**Hand-over after the customer visit: driverless floor scrubber**

The customer runs supermarkets and shopping arcades with its own cleaning crew. It buys the machines, keeps them about eight years and pays for every repair. Night staff are short, so it wants an autonomous scrubber-dryer that washes hard floors, dries them and picks up small litter in one pass. Litter gathers along the shelf fronts.

What they need:

- 400 machines a year, at a middle price. Downtime annoys them more than the purchase price.
- At least 1,000 m² an hour, working at 0.7 m/s.
- 2.1 hours of scrubbing per charge. Refilling with water in between is fine.
- A water payload of 20 kg, with at least 16 litres of clean water on board. Room for 0.75 litre of litter.
- It must pass a 700 mm clear doorway and turn on the spot in a 1,000 mm aisle.
- No taller than 1,200 mm, so that staff see over it. No more than 130 kg dry, for the van's tail lift.
- It travels between areas over 1:12 ramps.
- There are open stairs. It must stop short of them from full speed, on a wet floor.
- People are about: it must stop when it touches someone, forwards or backing, and have an emergency stop. IEC 63327 applies.
- With a flat battery, one person must be able to push it away.
- Cleaners change brushes, empty litter and take off the squeegee for rinsing without tools.
- It charges at the customer's existing docks: two contacts 160 mm apart, 330 mm above the floor, 28.8 V, up to 40 A.

Everything low down gets wet with detergent.

**Design reasoning**

**What the brief loads on the machine**

I budget 114 kg dry. With 20 kg of water that is 134 kg, or 1,315 N. A 1:12 ramp asks 1,315/12 = 110 N, and rolling at 2% another 26 N. The 1,000 mm aisle and the ramps settle the wheels, and the shelf fronts settle the brushes.

**Turning in the aisle and keeping grip on the ramp**

1. *Drive axle near the middle.* With the axle under the tail, 160 mm behind the hull's origin, the nose would sweep a radius of 160 + 398 = 558 mm, which is too much for the aisle. At 20 mm the radius is 418 mm. Castors stand ahead and behind.

2. *A rocker instead of a rigid chassis.* On a rigid chassis at a ramp's foot, the front castor stands 245/12 = 20 mm up. The line from it to the rear castors then passes 20 × 140/385 = 7 mm above the floor at the axle, so the drive wheels hang. Sprung wheels would follow, but a spring presses with a set force, so their share of the weight would fall as the tanks fill. I hang both drives and both rear castors on one welded rocker, pivoted 35 mm behind the axle. It tips 4° tail down and 7° tail up, on to hard polyurethane buffers. The drive wheels keep an estimated 58 to 64% of the weight, but about half in backing, when the castors swivel forward.

3. *Drives.* A 250 W brushless motor turns each 200 mm wheel through a 25:1 worm gearbox. The ramp needs 136 N × 0.1 m / 2 = 6.8 N m per wheel, against 15 N m rated. At 0.7 m/s the wheel turns at 67 rpm and the motor at 1,670 of its 3,000 rpm. With a flat battery the motor's spring-applied brake stays on, so each gearbox has a clutch. One quarter-turn handle on the back opens both through Bowden cables, without power, for as long as it is held.

4. *Outer wheel bearing inside the rim.* The tyre's centre is only 11 mm outside the outer 6204's centre. A 421 N wheel load puts 421 × 30/19 = 665 N on that bearing, a tenth of its static rating; a side force of 0.3 × 421 N at the floor would double that.

**Washing to the shelf and catching litter**

5. *Two corner discs with a roller between them.* Two discs alone would wash the width but not lift litter. A full-width roller has 40 mm of bearing and belt beside its bristles and a 5 mm hull wall, so it would end 45 mm inside the hull's widest point. Each corner brush has a 140 mm scrubbing disc inside a 214 mm fringe, and the roller's bristles are 224 mm long. Together they wash 2 × (182 + 70) = 504 mm. The fringes reach to 20 mm inside the hull's widest point.

6. *Brush power.* If the deck's whole 90 N stood on one disc, friction of 0.4 at its rim would ask 90 × 0.4 × 0.07 = 2.5 N m, and the gearmotor gives 4. All of it on the roller would ask 90 × 0.4 × 0.038 = 1.4 N m, just over the 1.3 rated but under the peak of 2.6; two thirds of it asks 0.9.

7. *Litter goes over the roller.* It flies up a chute and forward into a stainless tray on the roller's hood. The tray holds about 45 × 57 × 350 mm = 0.9 litre and pulls out sideways against two magnets.

**Drying through a turn**

8. *A curved squeegee centred on its swing pin.* A straight bar of the same span, swinging 25°, would carry one end to 267 × cos 25° + 254 × sin 25° = 349 mm from the centre line, 40 mm outside the hull. An arc only turns on itself. The tyre's farthest point lies √(205² + 100²) = 228 mm from the pin, and the arc's innermost screw heads are at 236 mm. Its rear blade spans 534 mm, 15 mm more than the washed strip on each side.

9. *Weight presses, actuators only lift.* Deck and squeegee each hang on four parallel 80 mm links. A 500 N self-locking actuator raises each by 30 mm. At work its pin stands in the middle of a slot, so both float 10 mm up and down.

**Water above, battery below**

10. *Two tanks from one mould* stand side by side on a shelf. The clean one holds 18.5 litres. The dirty one's switch ends the work at 14.8 litres, before the air stream can draw its float shut.

11. *Energy.* 25.6 V × 50 Ah = 1,280 Wh. Scrubbing takes 540 W, so 2.1 hours use 89% of it.

**Stopping at stairs and people**

12. *Cliff sensors that look ahead.* Braked on the drive wheels only, on a floor with friction 0.2, the robot needs 0.7²/(2 × 0.2 × 0.58 × 9.81) = 0.215 m, plus reaction. The front pair looks at the floor 295 mm ahead of the castor. A rear pair serves backing at 0.3 m/s at most.

13. *One safety relay.* Stop button, release handle, both safety edges and the cliff sensors open it. It removes wheel torque, cuts the brakes' supply and drops the contactor. The handle springs shut by itself, so after stop button or handle the relay stays open until the key is turned off and on.

**Making 400 a year**

- Hull: HDPE, 5 mm, rotomoulded in one piece, so no seam leaks; inside corners need radii of about 4 mm. Its height scatters by 1%, which is 7 mm over the 720 mm up to the lidar, so the lidar's plate has slots of ±7 mm.
- Tanks: HDPE, 6 mm, rotomoulded.
- Service panel, lid and fill tray: ABS, vacuum formed with draft.
- Chassis and rocker: laser-cut S235 and one sawn tube, welded and powder coated. The pivot bores are reamed in line after welding.
- Brush deck and squeegee: mostly laser-cut, folded or rolled 304, because detergent reaches them.
- Axles, pins, stubs and hubs: turned 303. Wheel centres: sand-cast iron.
- Bought: motors, gearboxes, actuators, castors, brushes, battery, sensors, drivers and valves.

**Cables and hoses**

- Motor leads run past the shelf's edges, with loops for the rocker and lifts. The deck's three motor leads pass the chassis in grommets.
- Hull leads are clipped to its wall and plugged in through the service opening.
- A 32 mm bore stretch hose follows the squeegee. The dirty tank drains through a hose and cock on the back.

**Order of assembly**

1. Weld the chassis; fit posts, buffers and pivot bushes.
2. Build the rocker on the bench, lift it in, press in the pivot pins, then add motors and wheels.
3. Bolt on the front castor, the front cliff sensors and the scanner, then hang the actuators, the squeegee's yoke and the brush deck.
4. Add pump, valve, contactor and fuse, then the upper frame with its electronics.
5. Slide the battery in from the right; set the tanks and fill tray on top.
6. Lower the hull, screw it on at nose and tail, set the lidar and depth camera, and close the panel.
7. Fit squeegee, roller, brushes and litter tray last, since they come off most often.

**Check against the brief**

- Output: to be tested; 0.504 × 0.7 × 3,600 = 1,270 m²/h without turns or overlap, which may together take a fifth of it.
- Drying: missed in tight turns, otherwise to be tested. Fully swung, one end of the blade reaches only 269 × sin 58° = 228 mm sideways, against 252 mm washed. Even unswung it only just covers a turn of 1.5 m radius: the discs, 225 mm ahead of the axle, wash out to √(1,682² + 225²) + 70 = 1,767 mm, and the blade reaches 1,500 + 267. The robot must stop wetting the floor ahead of turns too sharp for the blade; their radius has to be worked out.
- Run time: 2.1 h by calculation with a new battery; to be tested. After losing 11% of its capacity it falls short, so a larger one or its renewal has to be planned.
- Payload and clean water: met; both tanks together take over 20 kg, and the clean one 18.5 litres against 16. Refilled before it is drained, the robot carries 33 kg; that is to be tested. The dirty tank stops the work at 14.8 litres, so some clean water may be left over.
- Litter: to be tested. The tray holds 0.9 litre to the brim, but only 0.63 litre of that lies under the 244 mm wide chute; the rest fills as the litter spreads. The chute's throat is 18 mm, so larger pieces stay out; the buyer must say if that will do.
- Doorway: met, 617 of 700 mm. Aisle: met, 836 mm circle in 1,000 mm. Height: met, 1,052 of 1,200 mm, over the key.
- Dry mass: met by the budget, 114 of 130 kg; to be weighed.
- Ramps: torque is met, 6.8 of 15 N m. Wet grip is 0.2 × 0.58 × 1,315 = 153 N against 136 N, but the pull, 174 mm under the rocker's pivot, shifts 136 × 174/140 = 169 N from drive wheels to rear castors. The slope gives back only part, so the grip left has to be worked out, then tested. A crest asks 4.2° of the rocker, so it presses the buffers by 0.2 mm.
- Stairs: square on, view exceeds braking distance by 80 mm, or 0.11 s for sensors, relay and brakes; to be tested wet. At a slant or in a turn it isn't shown: the front pair looks 50 mm either side of the middle, and the side drop sensors don't open the relay. How it keeps clear has to be worked out.
- Emergency stop: provided for, to be tested. IEC 63327: not met while the robot can tip or touch someone unfelt; after that, to be tested, rolling away included.
- Contact stops: missed at the shoulders. Each safety edge covers only about the middle 350 mm of the 617 mm width, so a touch beside it is not felt. The front edge is only 16 mm deep, so the scanner must slow the robot before contact. Both edges must run round the shoulders to the full width, yet let roller and tray out on the right without tools. The slowing needs a dearer, safety-rated scanner and a safety relay that watches the speed; their room and the speed allowed have to be worked out, for backing too, since 0.3²/(2 × 0.2 × 0.5 × 9.81) = 0.046 m of wet braking is more than the rear edge's 35 mm.
- Pushing by hand: provided; force to be tested with brushes and squeegee down, as a flat battery can't lift them. With the clutches open nothing brakes it, and a ramp pulls it down with 110 − 26 = 84 N, so the handle has no detent and springs shut when let go. Whether one hand can hold it open while the other pushes, and whether the clutches catch a rolling wheel, is to be tested.
- Tool-free care: met for brushes, tray and the whole squeegee. The roller needs the right corner brush off first, and new blades need a hex key.
- Dock: spacing and height are met, at ±80 mm and 330 mm. The contacts lie about 60 mm ahead of the rear safety edge, so whether the docks reach over it is to be tested. 28.8 V suits the battery's eight cells; the 40 A has to be specified for its charge port.
- Shelf fronts: the fringes end 20 mm and the washed strip 57 mm inside the hull's widest point, so a strip stays unwashed; litter in the last 20 mm, and in the gap that the robot keeps from the shelf, is missed, and pick-up of the rest is to be tested. The fringes must reach past the hull by that gap. They cannot simply grow: 5 mm above the floor, at their own height, the roller's bristles stand √(38² − 33²) = 19 mm ahead of its axis, and so √(70² + 81²) = 107 mm from the discs' centres, which is the fringes' radius. How they get there without wetting the floor beside the blade has to be worked out; whether the unwashed strip may stay is a question to the buyer.
- Price: not costed.
- Eight years: not shown. The buyer must give the yearly hours, for the wear of battery, motors and gearboxes to be worked out. A new battery needs the hull off; that downtime is to be timed.
- Detergent: missed if it is alkaline, which the buyer must tell: it attacks the aluminium of the roller's bearing caps and pulleys, the safety edges' rails and the lift actuators, and the zinc on castors, wheel bearing housings, clutch levers and the corner brushes' keepers. These must then be stainless or plastic, the keepers of a magnetic stainless grade so that the hubs' magnets still hold them, and the actuators of a coated kind.

Still open: the rocker's four wheels are rigid to each other, so one goes light on a twisted floor; the loss of grip has to be worked out. Discs and roller meet without overlap, and the roller has 2 mm of end play, so a thin streak is possible; the discs' tufts must reach further in. With full tanks and the rear castors swivelled forward, I estimate that it tips backward at about 10°. The 1:12 ramp takes 4.8° of that, so the frame needs anti-tip rollers behind the rear castors; where they clear the squeegee has to be worked out.

**Tipping, unfelt touches, wet corners and litter left at the shelves**

None of the changes asked for above is in the model that follows. These four troubles hold up its release, and so do wet grip on ramps, stairs met at a slant and the test whether the clutches catch a rolling wheel.

design.py (build123d, millimetres) builds the pieces and their assembly, and ends with product, the parts list, where each made piece names the folder of its shop programs. Its other words: bodies: what moves as one, the first standing still; joins: how the copies of a body hold; joints: a tree, each at 0 in the pose drawn; stops: copies that meet at the end of a range; loops: pins that close a linkage; couples: gears, screws, belts and cables; rolls: how it runs on the floor; cables: drawn only; order: each copy with the way it comes from, and how far; show: about six seconds of the product at work; along: threaded on before the wire is fixed; carries: the load of its use; yearly: how many are made in a year; spec: the ratings, loads, sizes and flows of such a product; drives: what moves each axis; tools: tool points with their payload; unit: two parts of one bought reducer or screw. Part 1 of 6:

FILE: design.py
"""Autonomous floor scrubber: two drive wheels, two corner brushes, a roller and a trailing squeegee under a one-piece hull."""

import functools
import itertools
import math

from build123d import *


BASE = (Align.CENTER, Align.CENTER, Align.MIN)
HANG = (Align.CENTER, Align.CENTER, Align.MAX)
SIDES = (1, -1)  # left, right; the nose points to -y
CLEAR = {3: 3.4, 4: 4.5, 5: 5.5, 6: 6.6, 8: 9, 10: 11}
LEAD_IN = 0.5
BEARING_GRIP, JOURNAL_GRIP, BEARING_BED = 0.02, 0.01, 0.02  # an N7 seat is this much under its ring, a k5 journal and an H7 seat this much over

# ---------------------------------------------------------------- hull
WALL = 5
RIM_Z = 43
HOLLOW = 4  # the least radius to which the melt fills an inside corner
TRIM = 16  # moulded below the rim, and cut off with the mould's floor
# rows: height, front, rear, half width, y of the widest place
CORE = [(20, -352, 283, 250, -5), (400, -295, 280, 229, 18), (770, -220, 288, 207, 50), (1040, -162, 290, 192, 72)]
APRON = [(20, -388, 200, 303, 15), (150, -366, 200, 280, 18), (400, -311, 200, 250, 22), (770, -230, 200, 214, 35), (930, -194, 200, 203, 48)]
REAR_FULLNESS = 2.3
TOP_Z, TOP_SLOPE = 992, 3
TOP = Plane((0, 0, TOP_Z), x_dir=(1, 0, 0), z_dir=(0, -math.sin(math.radians(TOP_SLOPE)), math.cos(math.radians(TOP_SLOPE))))
COWL = [(917, 127, 264, 46), (960, 168, 308, 70), (1050, 166, 306, 70)]  # height, half width, rear, corner
COWL_FRONT = 120
APRON_FOOT, BROW_HALF, BROW_Z, BROW_CORNER = 207, 162, 904, 48
FENDER_TOP = ((232, -160, 185), (0.58, -0.2, 0.79))  # a point of the face, and the way it looks
FENDER_END = ((262, -92, 180), (0.55, 0.82, 0.12))
GUSSET_FACE, GUSSET_Y, GUSSET_WIDE = ((265, -75, 120), (0.98, 0, 0.18)), -77, 40
BULGE_AT, BULGE_RADII = (191, -178), (97, 77)
BULGE_TOP = ((250, -232, 141), (0.38, -0.28, 0.88))
POD = Plane((82, 8, 0), x_dir=(1, 0, 0.045), z_dir=(-0.045, 0.03, 1))  # on the axis of the pod's outer face
POD_RADIUS, POD_ANGLES, POD_CORNER = 228, (-19, 19.5), 18
POD_ROOTS = ((100, -104), (85, 112))
POD_TOP = ((286, 20, 375), (0.39, 0, 0.92))
PLINTH_RADII, PLINTH_Z, PLINTH_RAMP = (285, 279), 200, 55
NOTCH_Z, NOTCH_HALF, NOTCH_Y, NOTCH_DEEP = 810, 40, -125, 70
GROOVE_Y, GROOVE_Z, GROOVE_RADIUS = -286, (100, 143), 1300
RELIEF_X, RELIEF_HIGH, RELIEF_CORNER = (28, 128), 8, 6
SCANNER_Y, SCANNER_HOLE, SCANNER_HIGH = -333, 72, 60
DEPTH_CAMERA, DEPTH_CAMERA_Z, DEPTH_CAMERA_Y = (90, 25, 25), 241, -341
BUMPER_Z, BUMPER_THICK, BUMPER_END = (56, 84), 16, (168, -306)
BUMPER_SCREWS_X, BUMPER_LEAD_X = (-140, -50, 50, 140), 100
BAND_Z, BAND_HIGH, BAND_ANGLE, BAND_THICK, BAND_CORNER = 308, 60, 31, 2, 4
BAND_SCREW_ANGLE = 13.5
PINHOLE_Z, PINHOLE = 930, 4
# The hull is routed and drilled from its moulded floor, and screwed to the frame near its rim, at nose and tail. Its height scatters by 1%:
# the lidar plate is set up against the notch's floor afterwards, in slots. The tail's wide holes under large washers let it grow and shrink in length.
NOSE_SCREW_X, NOSE_SCREW_Z, TAIL_HOLE = 12, 50, 10
NOSE_WASHER, HULL_WASHER, TAB_WASHER = (4.3, 12, 1.6), (5.3, 20, 2.5), (5.3, 15, 2)
INSERTS = {3: (4, 4), 4: (5, 5)}  # heat-set inserts in the wall, by thread: hole and length
LIDAR_D, LIDAR_HIGH, LIDAR_Y, LIDAR_SEAT, LIDAR_SCREW_X = 103.3, 71.7, -152, 5, 25
LIDAR_BOLT, LIDAR_BOLT_HOLE, LIDAR_DOWEL, LIDAR_DOWELS = 6.35, 7, 4, 88.9  # the VLP-16's base: one 1/4-20 thread between two dowel holes
LIDAR_DOWEL_LONG, DIAMOND_LAND, DIAMOND_ANGLE, DIAMOND_NECK = 10, 0.8, 30, (3.6, 0.5)  # a round dowel places the lidar and a diamond pin aims it: their distance may be 0.16 out either way
LIDAR_LEAD, LIDAR_LEAD_Z, LIDAR_CABLE_HOLE = (-78, 18), 7, 16.5  # its cable leaves at the side, and plugs into a sealed socket this far from its axis
ARCH_RADIUS, ARCH_ANGLE, ARCH_CUT, ARCH_TOP = 281, 86, 20, 102  # a gap in the rear skirt through which the squeegee is undone and drawn out
SIDE_ARCH, SIDE_ARCH_AT = (58, 106), (-283, -108)  # a gap in the right skirt for the roller
TRAY_ARCH_Y, TRAY_ARCH_Z = (-156, -80), (80, 182)  # above it, the debris tray is drawn out, with the deck up or down
DROP_Y, DROP_ANGLE, DROP_SCREW_Z = -110, 11, 10  # the right drop sensor is on the pod's rim, behind that gap
REAR_BUMPER_Z, REAR_BUMPER_ARC, REAR_BUMPER_ANGLES, REAR_LEAD_ANGLE = (106, 134), 72, (-24, -8, 8, 24), -35  # it backs on to its dock behind a second safety edge
REAR_BUMPER_THICK, REAR_BUMPER_END = 35, 50  # the edge meets a wall before the squeegee's guide wheels do; its end caps slope along the skirt's tangents at this angle
REAR_EYE_Z, REAR_EYE_ANGLE, REAR_EYE_DEEP = 172, 20, 14  # two range sensors and a docking receiver look aft; they are flat, and the suction hose swings past them
PAD = 3  # rubber washers between the covers and the frame

# ---------------------------------------------------------------- service panel
PANEL_Z, PANEL_HALF, PANEL_CORNER = (318, 740), (167, 140), 14
PANEL_WALL, SEAM = 3, 1.5
LEDGE, LEDGE_CORNER, PANEL_TAPE = 14, 40, (6, 4.5)  # the panel lies in a moulded rebate, on foam tape that runs round the opening
REBATE = PANEL_WALL + PAD
# Its step, as reach from the brink and height over the skin: square beside the panel's edge, sloped under it; and the wall's inside there.
REBATE_STEP, REBATE_INSIDE = [(0, 2), (0, -2.4), (-0.6, -3.4), (-7.5, -7.5)], [(8, -3), (-5, -12.5)]
PANEL_SCREWS = ((153, 332), (128, 726))  # x, z of the lower and the upper pair
SONAR_Z, SONAR_D = (484, 691), 19
DOCK_EYE_Z, DOCK_EYE_SLOT, DOCK_EYE_SCREWS = 438, (17, 30), (20, 44)
CAMERA_Z, CAMERA_WINDOW, CAMERA_LENS, CAMERA_LENS_X = 388, (80, 32), 14, -20

# ---------------------------------------------------------------- top
HATCH, HATCH_Y, HATCH_CORNER = (324, 142), 90, 68
LID, LID_Y, LID_CORNER, LID_WALL = (344, 160), HATCH_Y, 77, 3
LID_DOME, LID_DOME_Y, LID_DOME_HIGH = (300, 108), 99, 9
FINGER_HOLE, FINGER_Y = 26, 104
HINGE_Y, HINGE_Z, HINGE_SCREW_X, HINGE_SCREWS_Y, HINGE_LEAF = 4, 7, 22, (-6, 27), 2
SCREEN, SCREEN_THICK, SCREEN_Y, SCREEN_HOLE, SCREEN_SCREW_AT = (194, 116), 8, -73, (166, 100), (90, 40)
SCREEN_GASKET, SCREEN_SQUEEZE = 2, 0.4
KEY_AT, STOP_AT, SWITCH_HOLE = (0, 238), (-95, 232), 22.5
RELEASE_AT, RELEASE_HOLE, RELEASE_SCREW_Y, RELEASE_DEEP, RELEASE_TURN = (66, 700), 48, 32, 12, 90  # the freewheel handle, on the back
RELEASE_CRANK, RELEASE_LUG_Y, RELEASE_WIRES = (8, -8), -19, (20, 26)  # its crank pulls two wires 16; they lie at these depths
CONTACT_X, CONTACT_Z, CONTACT_HOLE = 80, 330, 16.5

# ---------------------------------------------------------------- chassis
PLATE, FRAME_PLATE, HEAVY_PLATE, PLAY = 4, 5, 8, 0.4
CHASSIS_Z = 206  # its underside
CHASSIS_TOP = CHASSIS_Z + HEAVY_PLATE
CHASSIS_OUTLINE = [(100, -272), (170, -215), (170, 205), (140, 226)]
SIDE_X = 150  # the side members' outer faces
CASTOR_HIGH, CASTOR_WHEEL, CASTOR_TRAIL, CASTOR_STEM, CASTOR_ACCESS = 75, 50, 25, 10, 24
CASTORS = [(0, -250), (112, 135), (-112, 135)]  # the rear pair stays ahead of the swung squeegee, also with the rocker's tail up
CASTOR_STEM_LONG, CASTOR_FOOT = 21, (22, 56)  # a rear castor's foot: the radius round its stem, and the width of its root
NOSE_HALF, NOSE_Y, TONGUE, TONGUE_ROOT, SCANNER_SCREW_X = 80, (-266, -216), 48, (132, 84), 15
# Two cliff sensors look through the rim's reliefs at the floor 295 ahead of the front castor; from 0.7 m/s on a wet floor (friction 0.2) the robot stops in 245.
CLIFF_SENSOR, CLIFF_AT, CLIFF_LENS, CLIFF_AIM, CLIFF_SCREW_X = (26, 28, 25), (50, -338), (-10, -19), 72, 7
# Two more look over the rear bumper at the floor 320 behind the rear castors; it reverses at 0.3 m/s at most, and stops in 50.
REAR_CLIFF_ANGLE, REAR_CLIFF_Z, REAR_CLIFF_AIM = 11, 180, 35
TAIL_BEARINGS, TAIL_SCREW_Z = (60, 120), 150
GROMMETS, GROMMET_HOLE = [(50, -185), (-50, -185)], 30
LEAD_GROMMETS, LEAD_HOLE = [(152, -200), (-152, -200), (45, 35)], 14  # for the deck's three motors

# ---------------------------------------------------------------- wheel drives; z runs out from the side member's face
AXLE_Y, WHEEL_D, TYRE_Z, RIM_D, TYRE_BOND = 20, 200, (15, 55), 170, 0.15
AXLE_Z = WHEEL_D / 2
WHEEL_BEARING = (20, 47, 14)  # 6204-2RS
BEARINGS_Z, SEAL, SEAL_Z = (-2, 17), (25, 47, 7), 32
HOUSING_SPIGOT, HOUSING_FLANGE, HOUSING_BARREL, HOUSING_BOLTS = (56, 4), (96, 6), (60, 40), 80
HUB_D, HUB_Z, WEB_THICK, WEB_HOLES = 44, (45, 72), 13, (24, 104)
AXLE_ENDS, SLIP = (-52, 71), 0.03
KEY, KEYSEAT, KEYWAY = 6, 6.5, 12.8  # DIN 6885 on 20 mm: width, and the floors' distances from the axis
KEYS = ((-30, 32), (58, 22))  # middle and length, in the gearbox and in the wheel
CIRCLIP_GROOVE = (19, 1.3)  # DIN 471 on 20 mm
GEARBOX, GEARBOX_OFFSET, GEARBOX_TOP, WHEEL_RATIO = 70, 35, 60, 25
GEARBOX_X = SIDE_X - HEAVY_PLATE - GEARBOX / 2
MOTOR_FRAME, MOTOR_BOLTS, MOTOR_FLANGE, MOTOR_LONG, BRAKE_LONG = 60, 70, 8, 88, 32
MOTOR_SHAFT, MOTOR_KEY, MOTOR_KEY_Z, MOTOR_KEYSEAT, MOTOR_KEYWAY = 11, (4, 16), -15, 3, 7.3  # DIN 6885 on 11 mm
SPACER_BORE, SPACER_D, RING_FLOAT = 20.25, 26, 0.1  # a spacer sets the bearings' inner rings; each outer ring has this much room at its shoulder
# Both drives and both rear castors are on one rocker, hung between them on a pivot across the robot. It has no spring, so the body cannot roll,
# and it follows a ramp's foot or crest; the drive wheels carry 58 to 64% of the weight, whatever is in the tanks.
PIVOT_Y, PIVOT_Z, ROCK = 55, 174, (-4, 7)  # it tips so many degrees, tail down and tail up, on to hard polyurethane buffers
PIVOT_BUSH, PIVOT_HEAD, PIVOT_EYE, HANGER_FOOT = (20, 23, 30, HEAVY_PLATE), (28, 3), 22, 100
PIVOT_X = SIDE_X + PLAY + 1  # the hangers' inner faces
BUFFER, BUFFER_STUD, BUFFERS_Y = (20, CHASSIS_Z - PIVOT_Z - PIVOT_EYE), 6, (-15, 150)
ROCKER_Y, ROCKER_TAIL_Z, BEAM, BEAM_AT = (-30, 178), 70, (20, 40, 3, 4), (150, 130)  # rectangular tube: width, height, wall, corner
MOTOR_HOLE, MOTOR_HOLE_Y = (MOTOR_FRAME + 4, 84), 61
# A lever on each gearbox draws the dog clutch out of its worm wheel. One handle on the hull's back pulls both, and the robot can be pushed without power.
GEARBOX_BACK, CLUTCH_AT, CLUTCH_LEVER, CLUTCH_TURN, CLUTCH_LUG_Z = 68, (-14, 15), 32, 30, 52
CLUTCH_Y = GEARBOX_BACK + 5  # the plane of lever and wire

# ---------------------------------------------------------------- brush deck
BRUSH_AT, BRUSH_D, BRUSH_TUFTS, BRUSH_TOP = (182, -205), 214, 44, 22
# Each corner brush is a wetted scrubbing disc inside its fringe; with the roller between them they wash 500 wide.
BRUSH_BLOCK, BRUSH_RINGS = (128, 12), ((50, 72, 76), (108, 126, 140))  # rings of upright tufts: inside, outside at the block, outside at the floor
BRUSH_TROUGH, BRUSH_HOLES = (72, 108, 5), (8, 90, 6)  # the water falls into a trough, and through its holes: count, circle, size
DECK_Z, DECK_Y, DECK_EAR = 44, (-192, -152), 44
DECK_TOP = DECK_Z + PLATE
BRUSH_MOTOR, BRUSH_PILOT, BRUSH_BOLTS, BRUSH_SHAFT = (76, 64), 28, 58, 12
BRUSH_HUB, BRUSH_BOSS, BRUSH_PEGS, BRUSH_SET_Z = (60, 8), (28, 19), 42, 13.5
# To change the roller: right corner brush off, deck down, star knob out, idler plate off. It leaves to the right.
ROLLER_Y, ROLLER_D, ROLLER_CORE, ROLLER_BORE, ROLLER_PLAY = -105, 76, 42, 28, 0.3
ROLLER_LONG, BRISTLES_LONG, END_PLAY = 230, 224, 2
ROLLER_Z, ROLLER_HALF = ROLLER_D / 2, (ROLLER_LONG + END_PLAY) / 2  # the stubs' flanges
CHEEK_X, CHEEK_Z, CHEEK_GAP = ROLLER_HALF + 12, (14, 173), ROLLER_D + 4
IDLER_X, IDLER_KNOB, IDLER_PEG = CHEEK_X - PLATE, (-143, 68), (-58, 22)
# The roller throws the litter up a chute behind it and forward into a tray on its hood. The tray holds 0.9 litre, and pulls straight out by its tab.
HOOD_THICK, HOOD_Z, HOOD_REAR, HOOD_LIP = 2, (24, 84), -87, 14
CHUTE_TOE, CHUTE_Y, CHUTE_Z, CHUTE_SKIRT, LEAN = (-75, 9), -63, (28, 80), 135, 24
TRAY_WALL, TRAY_X, TRAY_Y, TRAY_TOP, TRAY_TAB = 1, (-228, CHEEK_X - PLATE), (-148, -90), 143, (28, 18)  # tab: length and hole
TRAY_DRAINS, TRAY_MAGNETS = (11, 20, 36), [(-136, 104), (-114, 104)]  # drains: count, pitch, length
ROLLER_BEARING = (12, 28, 8)  # 6001-2RS C3
CAP_SPIGOT, CAP_FLANGE, CAP_BOLTS = (34, 3), (56, 8), 45
STUB_DEEP, STUB_FLANGE, STUB_COLLAR = 12, (32, 2), (16.5, 10)
ROLLER_MOTOR_AT, ROLLER_MOTOR, ROLLER_PILOT, ROLLER_BOLTS, ROLLER_SHAFT = (-56, 143), (57, 95), 22, 40, 8
BELT_PITCH, BELT_TEETH, BELT, BELT_SLOT = 3, (16, 48), (9, 1.2), 2  # HTD 330-3M-9, tightened by the motor in its slots
PULLEYS = tuple(teeth * BELT_PITCH / math.pi - 0.76 for teeth in BELT_TEETH)
PULLEY_X, PULLEY_WIDE, PULLEY_LIP, PULLEY_HUB = CHEEK_X + 9, 12, (20, 1), (16, 7.5)
GUARD_X, GUARD_WALL, GUARD_RADII, GUARD_SCREWS, GUARD_BOSS = (CHEEK_X + 8.5, CHEEK_X + 24.5), 2, (15, 28), [(-118, 76), (-53, 95)], 11
SPRAY_TUBE, SPRAY_X = (10, 1), (-195, 205)
SPRAY_AT = (-160, DECK_Z - SPRAY_TUBE[0] / 2)
SPRAY_JETS = [(44 * k, 1.5) for k in range(-2, 3)] + [(side * BRUSH_AT[0], 2.5) for side in SIDES]  # x and bore: ahead of the roller, and over each brush's trough

# ---------------------------------------------------------------- lifts
# Deck and squeegee each hang on four parallel links, and bear on the floor by their own weight, about 90 and 35 N; suction adds as much again to the squeegee's.
# An actuator's pin lifts at the top of a slot; at work it stands in the slot's middle, and they float 10 up and 10 down.
PIN, PIN_HEAD, PIN_PLAY, EYE = 8, (13, 2), 0.05, 11
BUSH, SWING_BUSH = (8, 10, 15, 4), (12, 14, 20, 9)  # bore, outside, flange, length under the 1 mm flange
BUSH_GRIP = 0.08  # a polymer bush is sold this much over size, outside and in its bore, and closes to size as it is pressed in
LINK_LONG, LIFT, FLOAT, SLOT_WIDE = 80, 30, 10, 8.2
LINK_REACH = LINK_LONG * math.cos(math.asin(LIFT / 2 / LINK_LONG))
ACTUATORS_Y, ACTUATOR_Z, ACTUATOR_D, ACTUATOR_LONG, ACTUATOR_EYE, CLEVIS = (-180, 120), (100, 310), 36, 152, 20, 21
LINK_X, LINK_Y, LINK_Z = NOSE_HALF + 1 + PLAY / 2, -250, (100, 160)
HANGER_X, HANGER_Y, HANGER_Z = CLEVIS / 2 + PLATE + 1 + PLAY / 2, -10, (115, 170)
LUG_Y, LUG_Z = LINK_Y + LINK_REACH, tuple(z - LIFT / 2 for z in LINK_Z)
YOKE_LUG_Y, YOKE_LUG_Z = HANGER_Y + LINK_REACH, tuple(z - LIFT / 2 for z in HANGER_Z)
YOKE_HIGH, YOKE_Y = 24, (8, 102)

# ---------------------------------------------------------------- squeegee; its arcs are centred on the swing pin
SQUEEGEE_ARC, SQUEEGEE_TOP, SQUEEGEE_SHEET, SWING = 166, 40, 4, 25  # with its two knobs slack it slides aft, under the hull's rim
CHANNEL = (246, 262)
CHANNEL_MID = sum(CHANNEL) / 2
RIB_Z, BLADE_Z, BLADE_THICK, CLAMP_Z, CLAMP_THICK = (16, SQUEEGEE_TOP - SQUEEGEE_SHEET), (0, 35), 3, (18, 34), 1
EDGE_BREAK = 0.25  # on plate, ribs and bands, which are handled whenever the blades are rinsed or changed
BLADE_SCREWS, BLADE_SCREW_Z = range(-78, 79, 26), 26
BLADE_NOTCHES, BLADE_NOTCH = range(-72, 73, 16), (6, 8)
BLADE_PRESS = 3  # the blades bend over by this much; then the guide wheels carry, and the channel's plugs meet the floor
PLUG_THICK, PLUG_ANGLE = 10, 81.5
GUIDE_WHEEL, GUIDE_WHEEL_AT, SHOULDER = (32, 11.6), (66, 284), 12
GUIDE_WHEEL_Z = GUIDE_WHEEL[0] / 2 + BLADE_PRESS
KNOB_ANGLE, STOP_RADIUS, CLINCH_HOLE = 13, 70, 8.7
HOSE, HOSE_BORE = 38, 32  # DN 32 suction hose; its cuffs go over the spigot and over the inlet elbow's tail
SPIGOT = (HOSE_BORE, 1.5, 36)
ARM_Z, ARM_THICK, ARM_HALF, SWING_PLAY = 60, 8, 15, 0.2
ARM_TOP = ARM_Z + ARM_THICK
YOKE_Z = ARM_TOP + SWING_PLAY + 1
TILT, TILT_BLOCK, TILT_LUG_Y, TILT_LUG_WIDE = 3, 28, 220, 48  # it rocks this far to each side, on a pin along the arm
TILT_Z, TILT_BLOCK_Y = ARM_TOP + TILT_BLOCK / 2, TILT_LUG_Y - SWING_PLAY - 1

# ---------------------------------------------------------------- frame, tanks and electrics
POST, POST_SLOT, POST_CORE = 20, 6, 4.2
SHELF_Z = 435
SHELF_TOP = SHELF_Z + FRAME_PLATE
LOWER_POSTS = [(120, -188), (-120, -188), (140, 186), (-140, 186)]  # the battery slides out to the right, behind the front pair
UPPER_POSTS = [(150, -75), (-150, -75)]
SHELF_OUTLINE = [(120, -222), (150, -190), (179, -100), (179, 165), (100, 226)]
SHELF_WINDOW, SHELF_WINDOW_AT = (92, 48), (58, -186)
LIDAR_PLATE_TOP = NOTCH_Z - NOTCH_HALF - WALL
LIDAR_PLATE_Z = LIDAR_PLATE_TOP - FRAME_PLATE
LIDAR_PLATE_OUTLINE, TAB_WIDE, LIDAR_SET = [(50, -200), (106, -162)], 18, 7  # it is set this far up or down
TANK, TANK_AT, TANK_WALL, TANK_CORNERS = (174, 274, 503), (92, 90), 6, (86, 18)
TANK_WAISTS, WAIST_DEEP = (168, 335), 5  # above the upper waist, the three sides that face the hull stay in
TANK_MOUTH, MOUTH_X, NECK, NECK_FLANGE = 128, 90, (120, 132, 20), (144, 4)  # an arm goes in; neck: thread, outside, height
CAP_GASKET, CAP_SQUEEZE, CAP_VENT = 3, 1, (3, 30)
TANK_OUTLET, TANK_OUTLET_D, TANK_INLET = (-40, 85), 22, (-46, 465)
WATER_HOSE, WATER_BARB, OVERFLOW_BARB = 11, 9, 14  # soft hoses 11 x 8 and 16 x 13; a barb is 1 over its hose's bore
LEVEL_X, LEVEL_Z = (-12, -8), (30, 388)  # float switches: the clean tank is empty, the other full at 14.8 litres
TANK_TOP = SHELF_TOP + TANK[2]
FILL_RADIUS, FILL_Z, FILL_WALL, FILL_DRAFT, FILL_HOLE = 79, (TANK_TOP + 6, TANK_TOP + 39), 2, 4, 138  # a tray under the hatch catches what misses the necks
OVERFLOW, OVERFLOW_X, OVERFLOW_Z, OVERFLOW_AT = 16, 45, 15, (12, 206)  # and a hose leads it under the chassis
STANDPIPE, STANDPIPE_Z, STANDPIPE_HOLE = (40, 2), (420, 897), 48
STANDPIPE_HEAD, STANDPIPE_KNEE, STANDPIPE_BEND = (-40, -8), 100, (45, 80)  # it is cranked forward, clear of the mouth; bend: angle and radius
# The air stream draws the ball up into its seat at a level of 406 (20 L/s) to 415 (10 L/s), at least 18 after the switch.
FLOAT_BALL, FLOAT_SEAT, FLOAT_REACH, CAGE = 42, 32, 52, (43, 48, 80)  # cage: bore, outside and thread, length
HEAD_HIGH, HEAD_PAD, HEAD_SCREWS_Y, HEAD_SCREWS_Z, SEAL_WASHER = 28, 11, -6, (6, 18), (5, 11, 1.5)
BALL_REST = 3 + FLOAT_BALL / 2 - CAGE[2]
BALL_RISE = -BALL_REST - math.sqrt(FLOAT_BALL**2 - FLOAT_SEAT**2) / 2
DRAIN, DRAIN_AT, DRAIN_Z, DRAIN_BEARING, DRAIN_HOLE = (32, 25), (-100, 185), 405, 115, 52  # outside and bore of the tails for a DN 32 hose; it leaves through the back of the hull
DRAIN_TAIL, DRAIN_REACH, DRAIN_RISE, CLIP_Z, CLIP_SCREWS_Y, CLIP_REACH = 48, 102, 50, 810, (-16, -28), 26
DRAIN_SOCKET, DRAIN_SEAT, DRAIN_SEAL, DRAIN_FLANGE, GLAND = 48, 30, (26, 40, 3), (37.5, 4), (40, 16, 35, 8)  # gland nut: thread, its length, shank, head
FLANGE_AT = DRAIN_SEAT + DRAIN_SEAL[2] - 0.6
EXHAUST_AT, EXHAUST_Z, VACUUM_OUTLET = (-52, 194), (182, 380), (36, 82, -25)  # the wet air is piped under the chassis; outlet: size, reach, height
TIE_RODS_Y, TIE_ROD_LONG = (0, 182), 530
VACUUM_BOLTS, VACUUM_GAP, VACUUM_GASKET = 110, 5, 6
BATTERY, BATTERY_Y, BATTERY_SCREWS, CHARGE_PORT = (260, 168, 210), -72, (318, 100), (-32, 134)
PUMP_AT, VALVE_AT, CONTACTOR_AT, FUSE_AT, FOOT = (54, 162), (146, -167), (88, -222), (-88, -222), 2.5
DEPTH_FOOT, DEPTH_SHEET, DEPTH_SET = (40, -262), 3, 3  # slots let the depth camera be set this far up or down in its window
RACK, RACK_THICK, RACK_Y, RACK_Z = (320, 304), 4, UPPER_POSTS[0][1] - POST / 2, 601
RACK_SCREWS_Z = (-130, 134)
# width, height, depth, the place on the electronics plate, and the number of sockets
COMPUTER = (136, 90, 48, (-72, 84), 10)
SAFETY_RELAY = (126, 45, 52, (84, 84), 11)
CONVERTER = (84, 40, 28, (85, 36), 6)
LIFT_DRIVER = (90, 56, 25, (80, -22), 6)
WHEEL_DRIVER = (112, 80, 36, (-72, -96), 8)
BRUSH_DRIVER = (112, 80, 36, (72, -96), 8)
BOARD, BOARD_AT, BOARD_HOLES, STANDOFF = (110, 70, 1.6), (-70, -2), (100, 60), 12
BOARD_PLUGS = ("BRAKE_R", "VALVE", "PUMP", "BRAKE_L", "FULL", "EMPTY", "SAFE", "COMPUTER", "RIGHT", "REAR", "PANEL", "LEFT", "SUPPLY")
BOARD_HEADERS = dict(zip(BOARD_PLUGS, [(x, -27) for x in (-40, -28, -13, 2, 13, 23, 37)] + [(x, 27) for x in (-38, -22, -8, 6, 20, 37)]))


# ---------------------------------------------------------------- places
def at(point, way=(0, 0, 1), x=None):
    """A place at that point whose z looks that way."""
    return Plane(point, x_dir=x, z_dir=way).location if x else Plane(point, z_dir=way).location


def flipped(place):
    return place * Rot(180, 0, 0)


def ring_of(count, circle, first=0, z=0):
    """Places on a bolt circle."""
    return [Rot(0, 0, first + 360 * k / count) * Pos(circle / 2, 0, z) for k in range(count)]


def across(x, y, z, side):
    """A place at x on the left or the right, looking outward, with its own x upward."""
    return at((side * x, y, z), (side, 0, 0), (0, 0, 1))


def both_sides(half):
    """A whole outline from the points of its left half, front to rear."""
    return [*half, *[(-x, y) for x, y in reversed(half)]]


# ---------------------------------------------------------------- the skin
def egg(z, front, rear, half, waist, inset):
    """One plan of the hull: half an ellipse in front, a fuller curve behind."""

    def rim(turn):
        c, s = math.cos(turn), math.sin(turn)
        power = REAR_FULLNESS if s > 0 else 2
        reach = (abs(c) ** power + abs(s) ** power) ** (-1 / power)
        return Vector(half * reach * c, waist + (rear - waist if s > 0 else waist - front) * reach * s, z)

    turns = [math.pi / 2 + math.tau * k / 24 for k in range(24)]
    ways = [(rim(t + 0.001) - rim(t - 0.001)).normalized() for t in turns]
    points = [rim(t) + Vector(-way.Y, way.X, 0) * inset for t, way in zip(turns, ways)]
    return Wire([Edge.make_spline(points, periodic=True, parameters=list(range(25)))])


@functools.cache
def core_body(inset):
    return Solid.make_loft([egg(*row, inset) for row in CORE])


@functools.cache
def apron_body(inset):
    return Solid.make_loft([egg(*row, inset) for row in APRON])


def upright(origin, bearing):
    """A vertical sketch plane whose x runs out at that angle from +x, and whose y is up."""
    way = Vector(1, 0, 0).rotate(Axis.Z, bearing)
    return Plane(origin, x_dir=way, z_dir=way.cross(Vector(0, 0, 1)))


def face_plane(face, inset):
    return Plane(face[0], z_dir=face[1]).offset(-inset)


def apron(inset):
    """The raised front with its brow, and the fenders into which its edge turns."""
    with BuildPart() as fender:
        with Locations((250, -200, 100)):
            Box(300, 500, 300)
        split(bisect_by=face_plane(FENDER_TOP, inset), keep=Keep.BOTTOM)
        split(bisect_by=face_plane(FENDER_END, inset), keep=Keep.BOTTOM)
        mirror(about=Plane.YZ)
    with BuildPart() as part:
        with BuildSketch(Plane.XZ) as outline:
            Polygon((-APRON_FOOT, 0), (APRON_FOOT, 0), (BROW_HALF, BROW_Z), (-BROW_HALF, BROW_Z), align=None)
            fillet(outline.vertices().group_by(Axis.Y)[-1], BROW_CORNER)
            offset(amount=-inset)
        extrude(amount=500)
        add(fender.part)
        add(apron_body(inset), mode=Mode.INTERSECT)
        front = part.faces().filter_by(GeomType.BSPLINE).sort_by(SortBy.AREA)[-1]
        fillet(front.edges().filter_by(lambda e: e.center().Z > 30), max(7 - inset, HOLLOW))
    return part.part


def bulge(inset):
    """The dome over a corner brush's motor."""
    with BuildPart() as part:
        with Locations(Location((*BULGE_AT, 20), (0, 0, 135))):
            Cone(BULGE_RADII[0] - inset, BULGE_RADII[1] - inset, 210, align=BASE)
        split(bisect_by=face_plane(BULGE_TOP, inset), keep=Keep.BOTTOM)
        fillet(part.faces().sort_by(Axis.Z)[-1].edges(), 14 - inset)
        mirror(about=Plane.YZ)
    return part.part


def pod(inset):
    """The housing beside a drive wheel."""
    ends = [Vector(POD_RADIUS, 0).rotate(Axis.Z, a) for a in POD_ANGLES]
    with BuildPart() as part:
        with BuildSketch(POD) as plan:
            with BuildLine():
                Polyline(ends[1], POD_ROOTS[1], POD_ROOTS[0], ends[0])
                RadiusArc(*ends, -POD_RADIUS)
            make_face()
            fillet(plan.vertices().sort_by(Axis.X)[-2:], POD_CORNER)
            offset(amount=-inset)
        extrude(amount=480)
        split(bisect_by=face_plane(POD_TOP, inset), keep=Keep.BOTTOM)
        fillet(part.faces().sort_by(Axis.Z)[-1].edges().filter_by(lambda e: e.center().X > 190), 9 - inset)
        mirror(about=Plane.YZ)
    return part.part


def gusset(inset):
    """Blunts the cleft between fender and pod"""
    with BuildPart() as part:
        with Locations((250, GUSSET_Y, 20)):
            Box(90, GUSSET_WIDE - inset, 215, align=BASE)
        for face in (GUSSET_FACE, FENDER_TOP):
            split(bisect_by=face_plane(face, inset), keep=Keep.BOTTOM)
        mirror(about=Plane.YZ)
    return part.part


def plinth(inset):
    """The low rear skirt round the squeegee."""
    foot, shoulder, high = PLINTH_RADII[0] - inset, PLINTH_RADII[1] - inset, PLINTH_Z - inset * 0.45
    with BuildPart() as part:
        with BuildSketch(upright((0, AXLE_Y, 0), 5)) as section:
            Polygon((0, 20), (foot, 20), (shoulder, high), (shoulder - PLINTH_RAMP, high + PLINTH_RAMP), (0, high + PLINTH_RAMP), align=None)
            fillet(section.vertices().sort_by(Axis.X)[-2], 10 - inset)
        revolve(axis=Axis((0, AXLE_Y, 0), (0, 0, 1)), revolution_arc=170)
    return part.part


def cowl(inset):
    """The square lip at the top of the back."""
    with BuildPart() as part:
        for z, half, rear, corner in COWL:
            with BuildSketch(Plane((0, (rear + COWL_FRONT) / 2, z + 0.4 * inset))):
                RectangleRounded(2 * (half - inset), rear - COWL_FRONT - 2 * inset, corner - inset)
        loft(ruled=True)
    return part.part


def notch(inset):
    half = NOTCH_HALF + inset
    with BuildPart() as part:
        with BuildSketch(upright((0, NOTCH_Y, NOTCH_Z), 90)):
            Ellipse(NOTCH_DEEP + inset, half)
            Rectangle(280, 2 * half, align=(Align.MAX, Align.CENTER))
        extrude(amount=300, both=True)
    return part.part


def groove(inset):
    """The low scanner's slot across the nose."""
    centre = (0, GROOVE_Y + GROOVE_RADIUS, 0)
    with BuildPart() as part:
        with BuildSketch(upright(centre, -104)) as section:
            Polygon((GROOVE_RADIUS + 130, GROOVE_Z[0] - 12), (GROOVE_RADIUS, GROOVE_Z[0]), (GROOVE_RADIUS, GROOVE_Z[1]), (GROOVE_RADIUS + 130, GROOVE_Z[1] + 8), align=None)
            fillet(section.vertices().group_by(Axis.X)[0], 16)
            offset(amount=inset)
        revolve(axis=Axis(centre, (0, 0, 1)), revolution_arc=28)
    return part.part


@functools.cache
def skin(inset):
    """The closed moulding: its outside at inset 0, the room inside it at WALL."""
    floor = Plane.XY.offset(RIM_Z - TRIM + inset)
    with BuildPart() as part:
        add(core_body(inset))
        add(cowl(inset))
        split(bisect_by=TOP.offset(-inset), keep=Keep.BOTTOM)
        fillet(part.faces().sort_by(Axis.Z)[-1].edges(), max(8 - inset, HOLLOW + 0.5))
        split(bisect_by=floor)
        for feature, blend, above in ((pod, 16, RIM_Z), (apron, 2, 300), (plinth, 3, RIM_Z), (bulge, 14, RIM_Z)):
            add(feature(inset).split(floor))
            fillet(part.edges(Select.NEW).filter_by(lambda e: e.center().Z > above), blend + inset)
        add(gusset(inset).split(floor))
        fillet(part.edges(Select.NEW).filter_by(lambda e: e.length > 100), 3 + inset)
        for recess, lip in ((notch, 6), (groove, 7)):
            add(recess(inset), mode=Mode.SUBTRACT)
            fillet(part.edges(Select.NEW), max(lip - inset, HOLLOW - 0.5))
    return part.part


def on_skin(body, start, way):
    """The place where a line from inside meets that body's curved face; its z looks out, its x is level."""
    face = body.faces().sort_by(SortBy.AREA)[-1]
    point, normal = max(face.find_intersection_points(Axis(start, way)), key=lambda hit: hit[0].dot(Vector(way)))
    return at(point, normal, Vector(0, 0, 1).cross(normal))


@functools.cache
def on_front(x, z):
    return on_skin(apron_body(0), (x, 0, z), (0, -1, 0))


def on_top(x, y):
    return TOP.location * Pos(x, y)


def plinth_radius(z):
    return PLINTH_RADII[0] + (PLINTH_RADII[1] - PLINTH_RADII[0]) * (z - 20) / (PLINTH_Z - 20)


def on_plinth(angle, z):
    """A place on the rear skirt, that far round to the right from dead aft."""
    lean = plinth_radius(0) - plinth_radius(1)
    return Location((0, AXLE_Y, 0), (0, 0, 90 + angle)) * at((plinth_radius(z), 0, z), (1, 0, lean), (0, 1, 0))


def sunk(place, depth):
    return place * Pos(0, 0, -depth)


def mirrored(place):
    """The same place on the right-hand side, for a piece that is symmetric about its own x = 0."""
    plane = Plane(place)
    flip = lambda v: Vector(-v.X, v.Y, v.Z)
    return at(flip(plane.origin), flip(plane.z_dir), -flip(plane.x_dir))


def bearing_of(way):
    return math.degrees(math.atan2(way.Y, way.X))


BAND_AXES = [left := at(POD.from_local_coords((0, 0, BAND_Z)), POD.x_dir, POD.y_dir), mirrored(left)]
BAND_SCREWS = [axis * Rot(0, side * BAND_SCREW_ANGLE, 0) * Pos(0, 0, POD_RADIUS) for axis in BAND_AXES for side in SIDES]
SIDE_EYES = [axis * Pos(0, 0, POD_RADIUS) for axis in BAND_AXES]
BUMPER_SCREWS = [on_front(x, sum(BUMPER_Z) / 2) for x in BUMPER_SCREWS_X]
BUMPER_LEAD = on_front(BUMPER_LEAD_X, sum(BUMPER_Z) / 2)
NOSE = on_front(0, NOSE_SCREW_Z)
NOSE_SCREWS = [NOSE * Pos(side * NOSE_SCREW_X, 0) for side in SIDES]
TAIL_RADIUS = plinth_radius(TAIL_SCREW_Z)
TAILS = [Location((0, AXLE_Y, 0), (0, 0, bearing)) for bearing in TAIL_BEARINGS]
TAIL_SCREWS = [tail * at((TAIL_RADIUS, 0, TAIL_SCREW_Z), (1, 0, 0)) for tail in TAILS]
CONTACTS = [on_skin(core_body(0), (side * CONTACT_X, 0, CONTACT_Z), (0, 1, 0)) for side in SIDES]
POD_FOOT = BAND_AXES[1] * Rot(0, DROP_ANGLE, 0) * Pos(0, 0, POD_RADIUS)
POD_RIM = Plane(POD_FOOT * Pos(0, (RIM_Z - POD_FOOT.position.Z) / Plane(POD_FOOT).y_dir.Z))
DROP_EYES = [on_skin(apron_body(0), (0, DROP_Y, RIM_Z), (1, 0, 0)), at(POD_RIM.origin, POD_RIM.z_dir, Vector(0, 0, 1).cross(POD_RIM.z_dir))]
DROP_SCREWS = [eye * Pos(0, DROP_SCREW_Z) for eye in DROP_EYES]
CLIFF_EYES = [Pos(side * CLIFF_AT[0], CLIFF_AT[1], CASTOR_HIGH) for side in SIDES]
CLIFF_TAPS = [Pos(side * CLIFF_SCREW_X, 0) for side in SIDES]
LIDAR_FOOT = Pos(0, LIDAR_Y, NOTCH_Z - NOTCH_HALF)
LIDAR_SCREWS = [LIDAR_FOOT * Pos(side * LIDAR_SCREW_X, -8) for side in SIDES]
LIDAR_HOLE = LIDAR_FOOT * Pos(LIDAR_LEAD)
REAR_BUMPER_SCREWS = [on_plinth(angle, sum(REAR_BUMPER_Z) / 2) for angle in REAR_BUMPER_ANGLES]
REAR_BUMPER_LEAD = on_plinth(REAR_LEAD_ANGLE, sum(REAR_BUMPER_Z) / 2)
REAR_EYES, REAR_DOCK_EYE = [on_plinth(-side * REAR_EYE_ANGLE, REAR_EYE_Z) for side in SIDES], on_plinth(0, REAR_EYE_Z)
REAR_CLIFFS = [on_plinth(-side * REAR_CLIFF_ANGLE, REAR_CLIFF_Z) for side in SIDES]
DRAIN_WAY = Vector(1, 0, 0).rotate(Axis.Z, DRAIN_BEARING)
DRAIN_PORT, HOSE_CLIP = (on_skin(core_body(0), (*DRAIN_AT, z), DRAIN_WAY) for z in (DRAIN_Z, CLIP_Z))
CLIP_SCREWS = [HOSE_CLIP * Pos(0, y) for y in CLIP_SCREWS_Y]
SWITCHES = [on_top(*spot) for spot in (KEY_AT, STOP_AT)]
RELEASE = on_skin(core_body(0), (RELEASE_AT[0], 0, RELEASE_AT[1]), (0, 1, 0))
RELEASE_SCREWS = [RELEASE * Pos(0, side * RELEASE_SCREW_Y) for side in SIDES]
SCREEN_FEET = [(side * SCREEN_SCREW_AT[0], end * SCREEN_SCREW_AT[1]) for end in SIDES for side in SIDES]
SCREEN_SCREWS = [on_top(x, SCREEN_Y + y) for x, y in SCREEN_FEET]
HINGE_SCREWS = [on_top(side * HINGE_SCREW_X, y) for y in HINGE_SCREWS_Y for side in SIDES]
PANEL_FIXINGS = [on_front(side * x, z) for x, z in PANEL_SCREWS for side in SIDES]
PANEL_SEATS = [sunk(place, (place.position - on_skin(apron_body(REBATE), sunk(place, 30).position, Plane(place).z_dir).position).length) for place in PANEL_FIXINGS]
HULL_INSERTS = SCREEN_SCREWS + CLIP_SCREWS + RELEASE_SCREWS + PANEL_SEATS
SONARS = [on_front(0, z) for z in SONAR_Z]
DOCK_EYE = on_front(0, DOCK_EYE_Z)
DOCK_SCREWS = [DOCK_EYE * spot for spot in GridLocations(*DOCK_EYE_SCREWS, 2, 2).locations]
CAMERA = on_front(0, CAMERA_Z)
HULL_HOLES = [  # a diameter, and its places, each looking out of the wall
    (PINHOLE, [on_skin(core_body(0), (0, 0, PINHOLE_Z), (0, -1, 0))]),
    (INSERTS[3][0], BAND_SCREWS),
    (CLEAR[4], HINGE_SCREWS[:2] + NOSE_SCREWS + DROP_SCREWS),
    (INSERTS[4][0], HULL_INSERTS),
    (CLEAR[5], BUMPER_SCREWS + REAR_BUMPER_SCREWS + LIDAR_SCREWS + [BUMPER_LEAD, REAR_BUMPER_LEAD]),
    (LIDAR_BOLT_HOLE, [LIDAR_FOOT]),
    (TAIL_HOLE, TAIL_SCREWS),
    (LIDAR_CABLE_HOLE, [LIDAR_HOLE]),
    (CONTACT_HOLE, CONTACTS + REAR_CLIFFS),
    (SONAR_D, SIDE_EYES + REAR_EYES + [REAR_DOCK_EYE]),
    (SWITCH_HOLE, SWITCHES),
    (RELEASE_HOLE, [RELEASE]),
    (DRAIN_HOLE, [DRAIN_PORT]),
]
PANEL_HOLES = [(2.4, DOCK_SCREWS), (CLEAR[4], PANEL_FIXINGS), (SONAR_D, SONARS)]
DRILL_OVER, DRILL_UNDER = 2, 8  # how far a hole through a cover starts outside and ends inside its face


# ---------------------------------------------------------------- covers
def panel_outline():
    with BuildSketch() as outline:
        Polygon(*both_sides(list(zip(PANEL_HALF, PANEL_Z))), align=None)
        fillet(outline.vertices(), PANEL_CORNER)
    return outline.sketch


def service_opening(gap=0):
    with BuildSketch() as outline:
        Polygon(*both_sides(list(zip(PANEL_HALF, PANEL_Z))), align=None)
        offset(amount=-LEDGE, kind=Kind.INTERSECTION)
        fillet(outline.vertices(), LEDGE_CORNER)
        if gap:
            offset(amount=gap)
    return outline.sketch


@functools.cache
def seam():
    """The rebate's brink, edge by edge, as points with the skin's normal and the way outward along it. It clears both corners of the panel's edge."""
    edges = []
    for edge in panel_outline().wire().order_edges():
        edges.append([])
        for k in range(5):
            spot, along = edge @ (k / 4), edge % (k / 4)
            skin_there = Plane(on_front(spot.X, spot.Y))
            normal, heading = skin_there.z_dir, Vector(along.X, 0, along.Y)
            out = (heading - Vector(0, heading.dot(normal) / normal.Y, 0)).cross(normal).normalized()
            out *= math.copysign(1, out.dot(Vector(spot.X, 0, spot.Y - sum(PANEL_Z) / 2)))
            edges[-1].append((skin_there.origin + out * (SEAM + max(0, PANEL_WALL * out.Y / -normal.Y)), normal, out))
    return edges


def rebate(inset, step):
    """What the mould's loose pad for the service panel takes from the skin."""

    def ring(reach, high, y=None):
        rows = [[point + normal * high + out * reach for point, normal, out in row] for row in seam()]
        return Wire([Edge.make_spline([Vector(p.X, y or p.Y, p.Z) for p in row], parameters=list(range(5))) for row in rows])

    with BuildPart() as part:
        add(Solid.make_loft([ring(*step[0], -400), *[ring(*corner) for corner in step], ring(*step[-1], -100)], ruled=True))
        add(apron_body(REBATE + inset), mode=Mode.SUBTRACT)
    return part.part


@functools.cache
def moulding():
    """The closed moulding's outside, and the room in it."""
    return skin(0) - rebate(0, REBATE_STEP), skin(WALL) - rebate(WALL, REBATE_INSIDE)


def make_panel_seal():
    """Stuck on the panel's back; the ledge squeezes it by a third."""
    outer, inner = service_opening(PANEL_TAPE[0] + 1), service_opening(1)
    with BuildPart() as part:
        with BuildSketch(Plane.XZ.offset(100)):
            add(outer)
            add(inner, mode=Mode.SUBTRACT)
        extrude(amount=300)
        add(apron_body(PANEL_WALL), mode=Mode.INTERSECT)
        add(apron_body(PANEL_WALL + PANEL_TAPE[1]), mode=Mode.SUBTRACT)
    return part.part


def hull_front_windows():
    """What is routed from the front, as x and z: service opening, depth camera's window, and the two reliefs in the rim."""
    with BuildSketch() as windows:
        add(service_opening())
        with Locations((0, DEPTH_CAMERA_Z)):
            SlotOverall(DEPTH_CAMERA[0] + 2 * SEAM, DEPTH_CAMERA[1] + 2 * SEAM)
        with Locations([(side * sum(RELIEF_X) / 2, RIM_Z) for side in SIDES]):
            RectangleRounded(RELIEF_X[1] - RELIEF_X[0], 2 * RELIEF_HIGH, RELIEF_CORNER + 0.5)
    return windows.sketch


def hull_top_windows():
    with BuildSketch() as windows:
        with Locations((0, HATCH_Y)):
            RectangleRounded(*HATCH, HATCH_CORNER)
        with Locations((0, SCREEN_Y)):
            RectangleRounded(*SCREEN_HOLE, 8)
    return windows.sketch


def hull_arches():
    with BuildSketch() as arch:
        with Locations(SIDE_ARCH_AT):
            RectangleRounded(*SIDE_ARCH, 10)
        with Locations((0, AXLE_Y)):
            SlotArc(Edge.make_circle(ARCH_RADIUS, start_angle=90 - ARCH_ANGLE / 2, end_angle=90 + ARCH_ANGLE / 2), ARCH_CUT)
    return arch.sketch


def hull_tray_arch():
    """As y and z."""
    with BuildSketch() as arch:
        with Locations((sum(TRAY_ARCH_Y) / 2, sum(TRAY_ARCH_Z) / 2)):
            RectangleRounded(TRAY_ARCH_Y[1] - TRAY_ARCH_Y[0], TRAY_ARCH_Z[1] - TRAY_ARCH_Z[0], 10)
    return arch.sketch

def drills(holes):
    return [Solid.make_cylinder(d / 2, DRILL_OVER + DRILL_UNDER, Plane(sunk(place, DRILL_UNDER))) for d, places in holes for place in places]


@functools.cache
def make_hull():
    outside, room, front, top, arch, tray = *moulding(), hull_front_windows(), hull_top_windows(), hull_arches(), hull_tray_arch()
    with BuildPart() as part:
        add(outside)
        add(room, mode=Mode.SUBTRACT)
        split(bisect_by=Plane.XY.offset(RIM_Z))
        with BuildSketch(Plane.XZ.offset(140)):
            add(front)
        extrude(amount=300, mode=Mode.SUBTRACT)
        extrude(arch, ARCH_TOP, dir=(0, 0, 1), mode=Mode.SUBTRACT)
        with BuildSketch(Plane.YZ.offset(-180)):
            add(tray)
        extrude(amount=-160, mode=Mode.SUBTRACT)
        with BuildSketch(Plane.XY.offset(TOP_Z - 25)):
            add(top)
        extrude(amount=60, mode=Mode.SUBTRACT)
        with Locations((0, SCANNER_Y, GROOVE_Z[0] - 20)):
            Cylinder(SCANNER_HOLE / 2, 34, align=BASE, mode=Mode.SUBTRACT)
        add(drills(HULL_HOLES), mode=Mode.SUBTRACT)
    return part.part


def panel_windows():
    with BuildSketch() as windows:
        with Locations((0, DOCK_EYE_Z)):
            RectangleRounded(*DOCK_EYE_SLOT, 3)
        with Locations((0, CAMERA_Z)):
            RectangleRounded(*CAMERA_WINDOW, 4)
    return windows.sketch


def make_service_panel():
    outside, inside, outline, windows = apron_body(0), apron_body(PANEL_WALL), panel_outline(), panel_windows()
    with BuildPart() as part:
        with BuildSketch(Plane.XZ.offset(100)):
            add(outline)
            add(windows, mode=Mode.SUBTRACT)
        extrude(amount=300)
        add(outside, mode=Mode.INTERSECT)
        add(inside, mode=Mode.SUBTRACT)
        add(drills(PANEL_HOLES), mode=Mode.SUBTRACT)
    return part.part


def make_camera_bezel():
    """The dark plate in the panel's window, with a flange that is bonded behind it."""
    own = CAMERA.inverse()
    with BuildPart() as plug:
        with BuildSketch(Plane(own * Plane.XZ.offset(250).location)):
            with Locations((0, CAMERA_Z)):
                RectangleRounded(CAMERA_WINDOW[0] - 0.6, CAMERA_WINDOW[1] - 0.6, 3.7)
        extrude(amount=100)
        add(own * apron_body(0), mode=Mode.INTERSECT)
        split(bisect_by=Plane.XY.offset(-11))
    with BuildPart() as part:
        with BuildSketch(Plane.XY.offset(-12)):
            RectangleRounded(CAMERA_WINDOW[0] + 14, CAMERA_WINDOW[1] + 12, 6)
        extrude(amount=12)
        add(own * apron_body(PANEL_WALL + 0.15), mode=Mode.INTERSECT)
        add(plug.part)
        with Locations((CAMERA_LENS_X, 0)):
            Cylinder(CAMERA_LENS / 2 + 0.2, 40, mode=Mode.SUBTRACT)
    return part.part


def lid_dome(inset):
    """The lid's raised middle, as its outside or, inset, as its forming tool."""
    with BuildPart() as part:
        with BuildSketch(Plane((0, LID_DOME_Y, LID_WALL - inset))):
            RectangleRounded(LID_DOME[0] - inset / 2, LID_DOME[1] - inset / 2, 44 - inset / 4)
        with BuildSketch(Plane((0, LID_DOME_Y, LID_WALL - inset + LID_DOME_HIGH))):
            RectangleRounded(LID_DOME[0] - 56 - inset / 2, LID_DOME[1] - 56 - inset / 2, 16 - inset / 4)
        loft(ruled=True)
        fillet(part.faces().sort_by(Axis.Z)[-1].edges(), 12 - inset)
    return part.part


def lid_outline():
    with BuildSketch() as outline:
        with Locations((0, LID_Y)):
            RectangleRounded(*LID, LID_CORNER)
    return outline.sketch


def make_lid():
    outside, inside, outline = lid_dome(0), lid_dome(LID_WALL), lid_outline()
    with BuildPart() as part:
        extrude(outline, LID_WALL)
        add(outside)
        add(inside, mode=Mode.SUBTRACT)
        with Locations([(side * HINGE_SCREW_X, HINGE_SCREWS_Y[1]) for side in SIDES]):
            Cylinder(CLEAR[4] / 2, 20, mode=Mode.SUBTRACT)
        with Locations((0, FINGER_Y)):
            Cylinder(FINGER_HOLE / 2, 40, mode=Mode.SUBTRACT)
    return part.part


def make_pod_window():
    """A strip of tinted acrylic bent about its y axis."""
    with BuildPart() as part:
        with BuildSketch(Plane.YZ):
            with Locations((0, POD_RADIUS + BAND_THICK / 2)):
                Rectangle(BAND_HIGH, BAND_THICK)
        revolve(axis=Axis.Y, revolution_arc=BAND_ANGLE / 2)
        mirror(about=Plane.YZ)
        fillet(part.edges().filter_by(lambda e: e.length < BAND_THICK + 0.1 and abs(e.center().X) > 1), BAND_CORNER)
        with Locations([Rot(0, side * BAND_SCREW_ANGLE, 0) * Pos(0, 0, POD_RADIUS) for side in SIDES]):
            Cylinder(CLEAR[3] / 2, 10, mode=Mode.SUBTRACT)
    return part.part


def make_bumper():
    outside, inside = apron_body(-BUMPER_THICK), apron_body(0)
    x, y = BUMPER_END
    with BuildPart() as part:
        with BuildSketch(Plane.XY.offset(BUMPER_Z[0])):
            Polygon(*both_sides([(x + 90, y - 130), (x - 36, y + 52)]), align=None)
        extrude(amount=BUMPER_Z[1] - BUMPER_Z[0], dir=(0, 0, 1))
        add(outside, mode=Mode.INTERSECT)
        fillet(part.faces().filter_by(GeomType.BSPLINE).sort_by(SortBy.AREA)[-1].edges(), 4)
        add(inside, mode=Mode.SUBTRACT)
        with Locations([sunk(place, 1) for place in BUMPER_SCREWS]):
            Cylinder(2.5, 11, align=BASE, mode=Mode.SUBTRACT)
    return part.part


def make_rear_bumper():
    low, high = ((plinth_radius(z), z) for z in REAR_BUMPER_Z)
    with BuildPart() as part:
        with BuildSketch(upright((0, AXLE_Y, 0), 90 - REAR_BUMPER_ARC / 2)) as section:
            Polygon(low, (low[0] + REAR_BUMPER_THICK, low[1]), (high[0] + REAR_BUMPER_THICK, high[1]), high, align=None)
            fillet(section.vertices().sort_by(Axis.X)[-2:], 4)
        revolve(axis=Axis((0, AXLE_Y, 0), (0, 0, 1)), revolution_arc=REAR_BUMPER_ARC)
        for side in SIDES:
            split(bisect_by=Plane(on_plinth(side * REAR_BUMPER_END, REAR_BUMPER_Z[0])), keep=Keep.BOTTOM)
        with Locations([sunk(place, 1) for place in REAR_BUMPER_SCREWS]):
            Cylinder(2.5, 11, align=BASE, mode=Mode.SUBTRACT)
    return part.part


def fill_body(inset, high):
    """The fill tray's outside or, inset, its forming tool; z = 0 is under its floor."""
    with BuildPart() as part:
        with BuildSketch(Plane.XY.offset(inset)):
            SlotCenterToCenter(2 * MOUTH_X, 2 * (FILL_RADIUS - inset * (1 - math.tan(math.radians(FILL_DRAFT)))))
        extrude(amount=high - inset, taper=-FILL_DRAFT)
        fillet(part.faces().sort_by(Axis.Z)[0].edges(), 6 - inset)
    return part.part


FILL_PORT = Pos(OVERFLOW_X, FILL_RADIUS) * Rot(-90 - FILL_DRAFT, 0, 0) * Pos(0, -OVERFLOW_Z)


def make_fill_tray():
    outside, inside = (fill_body(inset, FILL_Z[1] - FILL_Z[0]) for inset in (0, FILL_WALL))
    with BuildPart() as part:
        add(outside)
        add(inside, mode=Mode.SUBTRACT)
        with Locations([(side * MOUTH_X, 0) for side in SIDES]):
            Cylinder(FILL_HOLE / 2, 3 * FILL_WALL, mode=Mode.SUBTRACT)
        with Locations(FILL_PORT):
            Cylinder(OVERFLOW / 2 + 0.125, 3 * FILL_WALL, mode=Mode.SUBTRACT)
    return part.part


# ---------------------------------------------------------------- sheet metal; a whole-numbered hole of 6 or less is tapped
def strip(points, thick):
    """The section of a folded strip along that middle line, bent at a radius of one thickness."""
    with BuildSketch() as section:
        with BuildLine():
            FilletPolyline(*points, radius=1.5 * thick)
        trace(line_width=thick)
    return section.sketch


def pierce(d, spots):
    """Round holes in the sketch that is open."""
    with Locations(*spots):
        Circle(d / 2, mode=Mode.SUBTRACT)


def spots_of(places):
    return [(place.position.X, place.position.Y) for place in places]


def ears(centre, span, along=(1, 0)):
    return [(centre[0] + side * along[0] * span / 2, centre[1] + side * along[1] * span / 2) for side in SIDES]


BUFFERS_AT = [(side * (SIDE_X - HEAVY_PLATE / 2), y) for side in SIDES for y in BUFFERS_Y]
MOTORS_AT = [(side * GEARBOX_X, AXLE_Y + GEARBOX_OFFSET) for side in SIDES]
BATTERY_FEET = spots_of(Pos(0, BATTERY_Y) * spot for spot in GridLocations(*BATTERY_SCREWS, 2, 2).locations)
PUMP_FEET, VALVE_FEET = ears(PUMP_AT, 104, (0, 1)), ears(VALVE_AT, 36)
CONTACTOR_FEET, FUSE_FEET, DEPTH_FEET = ears(CONTACTOR_AT, 62), ears(FUSE_AT, 62), ears((0, DEPTH_FOOT[1]), 2 * DEPTH_FOOT[0])
UNIT_FEET = PUMP_FEET + VALVE_FEET + CONTACTOR_FEET + FUSE_FEET


def make_chassis_plate():
    with BuildPart() as part:
        with BuildSketch() as plan:
            Polygon(*both_sides(CHASSIS_OUTLINE), align=None)
            fillet(plan.vertices(), 12)
            with Locations([(x, MOTOR_HOLE_Y) for x, y in MOTORS_AT]):
                RectangleRounded(*MOTOR_HOLE, 4, mode=Mode.SUBTRACT)
            pierce(ACTUATOR_D + 6, [(0, y) for y in ACTUATORS_Y])
            pierce(CASTOR_ACCESS, CASTORS[:1])
            pierce(STANDPIPE_HOLE, [EXHAUST_AT])
            pierce(OVERFLOW + 2, [OVERFLOW_AT])
            pierce(GROMMET_HOLE, GROMMETS)
            pierce(LEAD_HOLE, LEAD_GROMMETS)
            pierce(16, [VALVE_AT])
            pierce(6.5, LOWER_POSTS)
            pierce(6, BATTERY_FEET + BUFFERS_AT)
            pierce(4, UNIT_FEET + DEPTH_FEET)
        extrude(amount=HEAVY_PLATE)
    return part.part
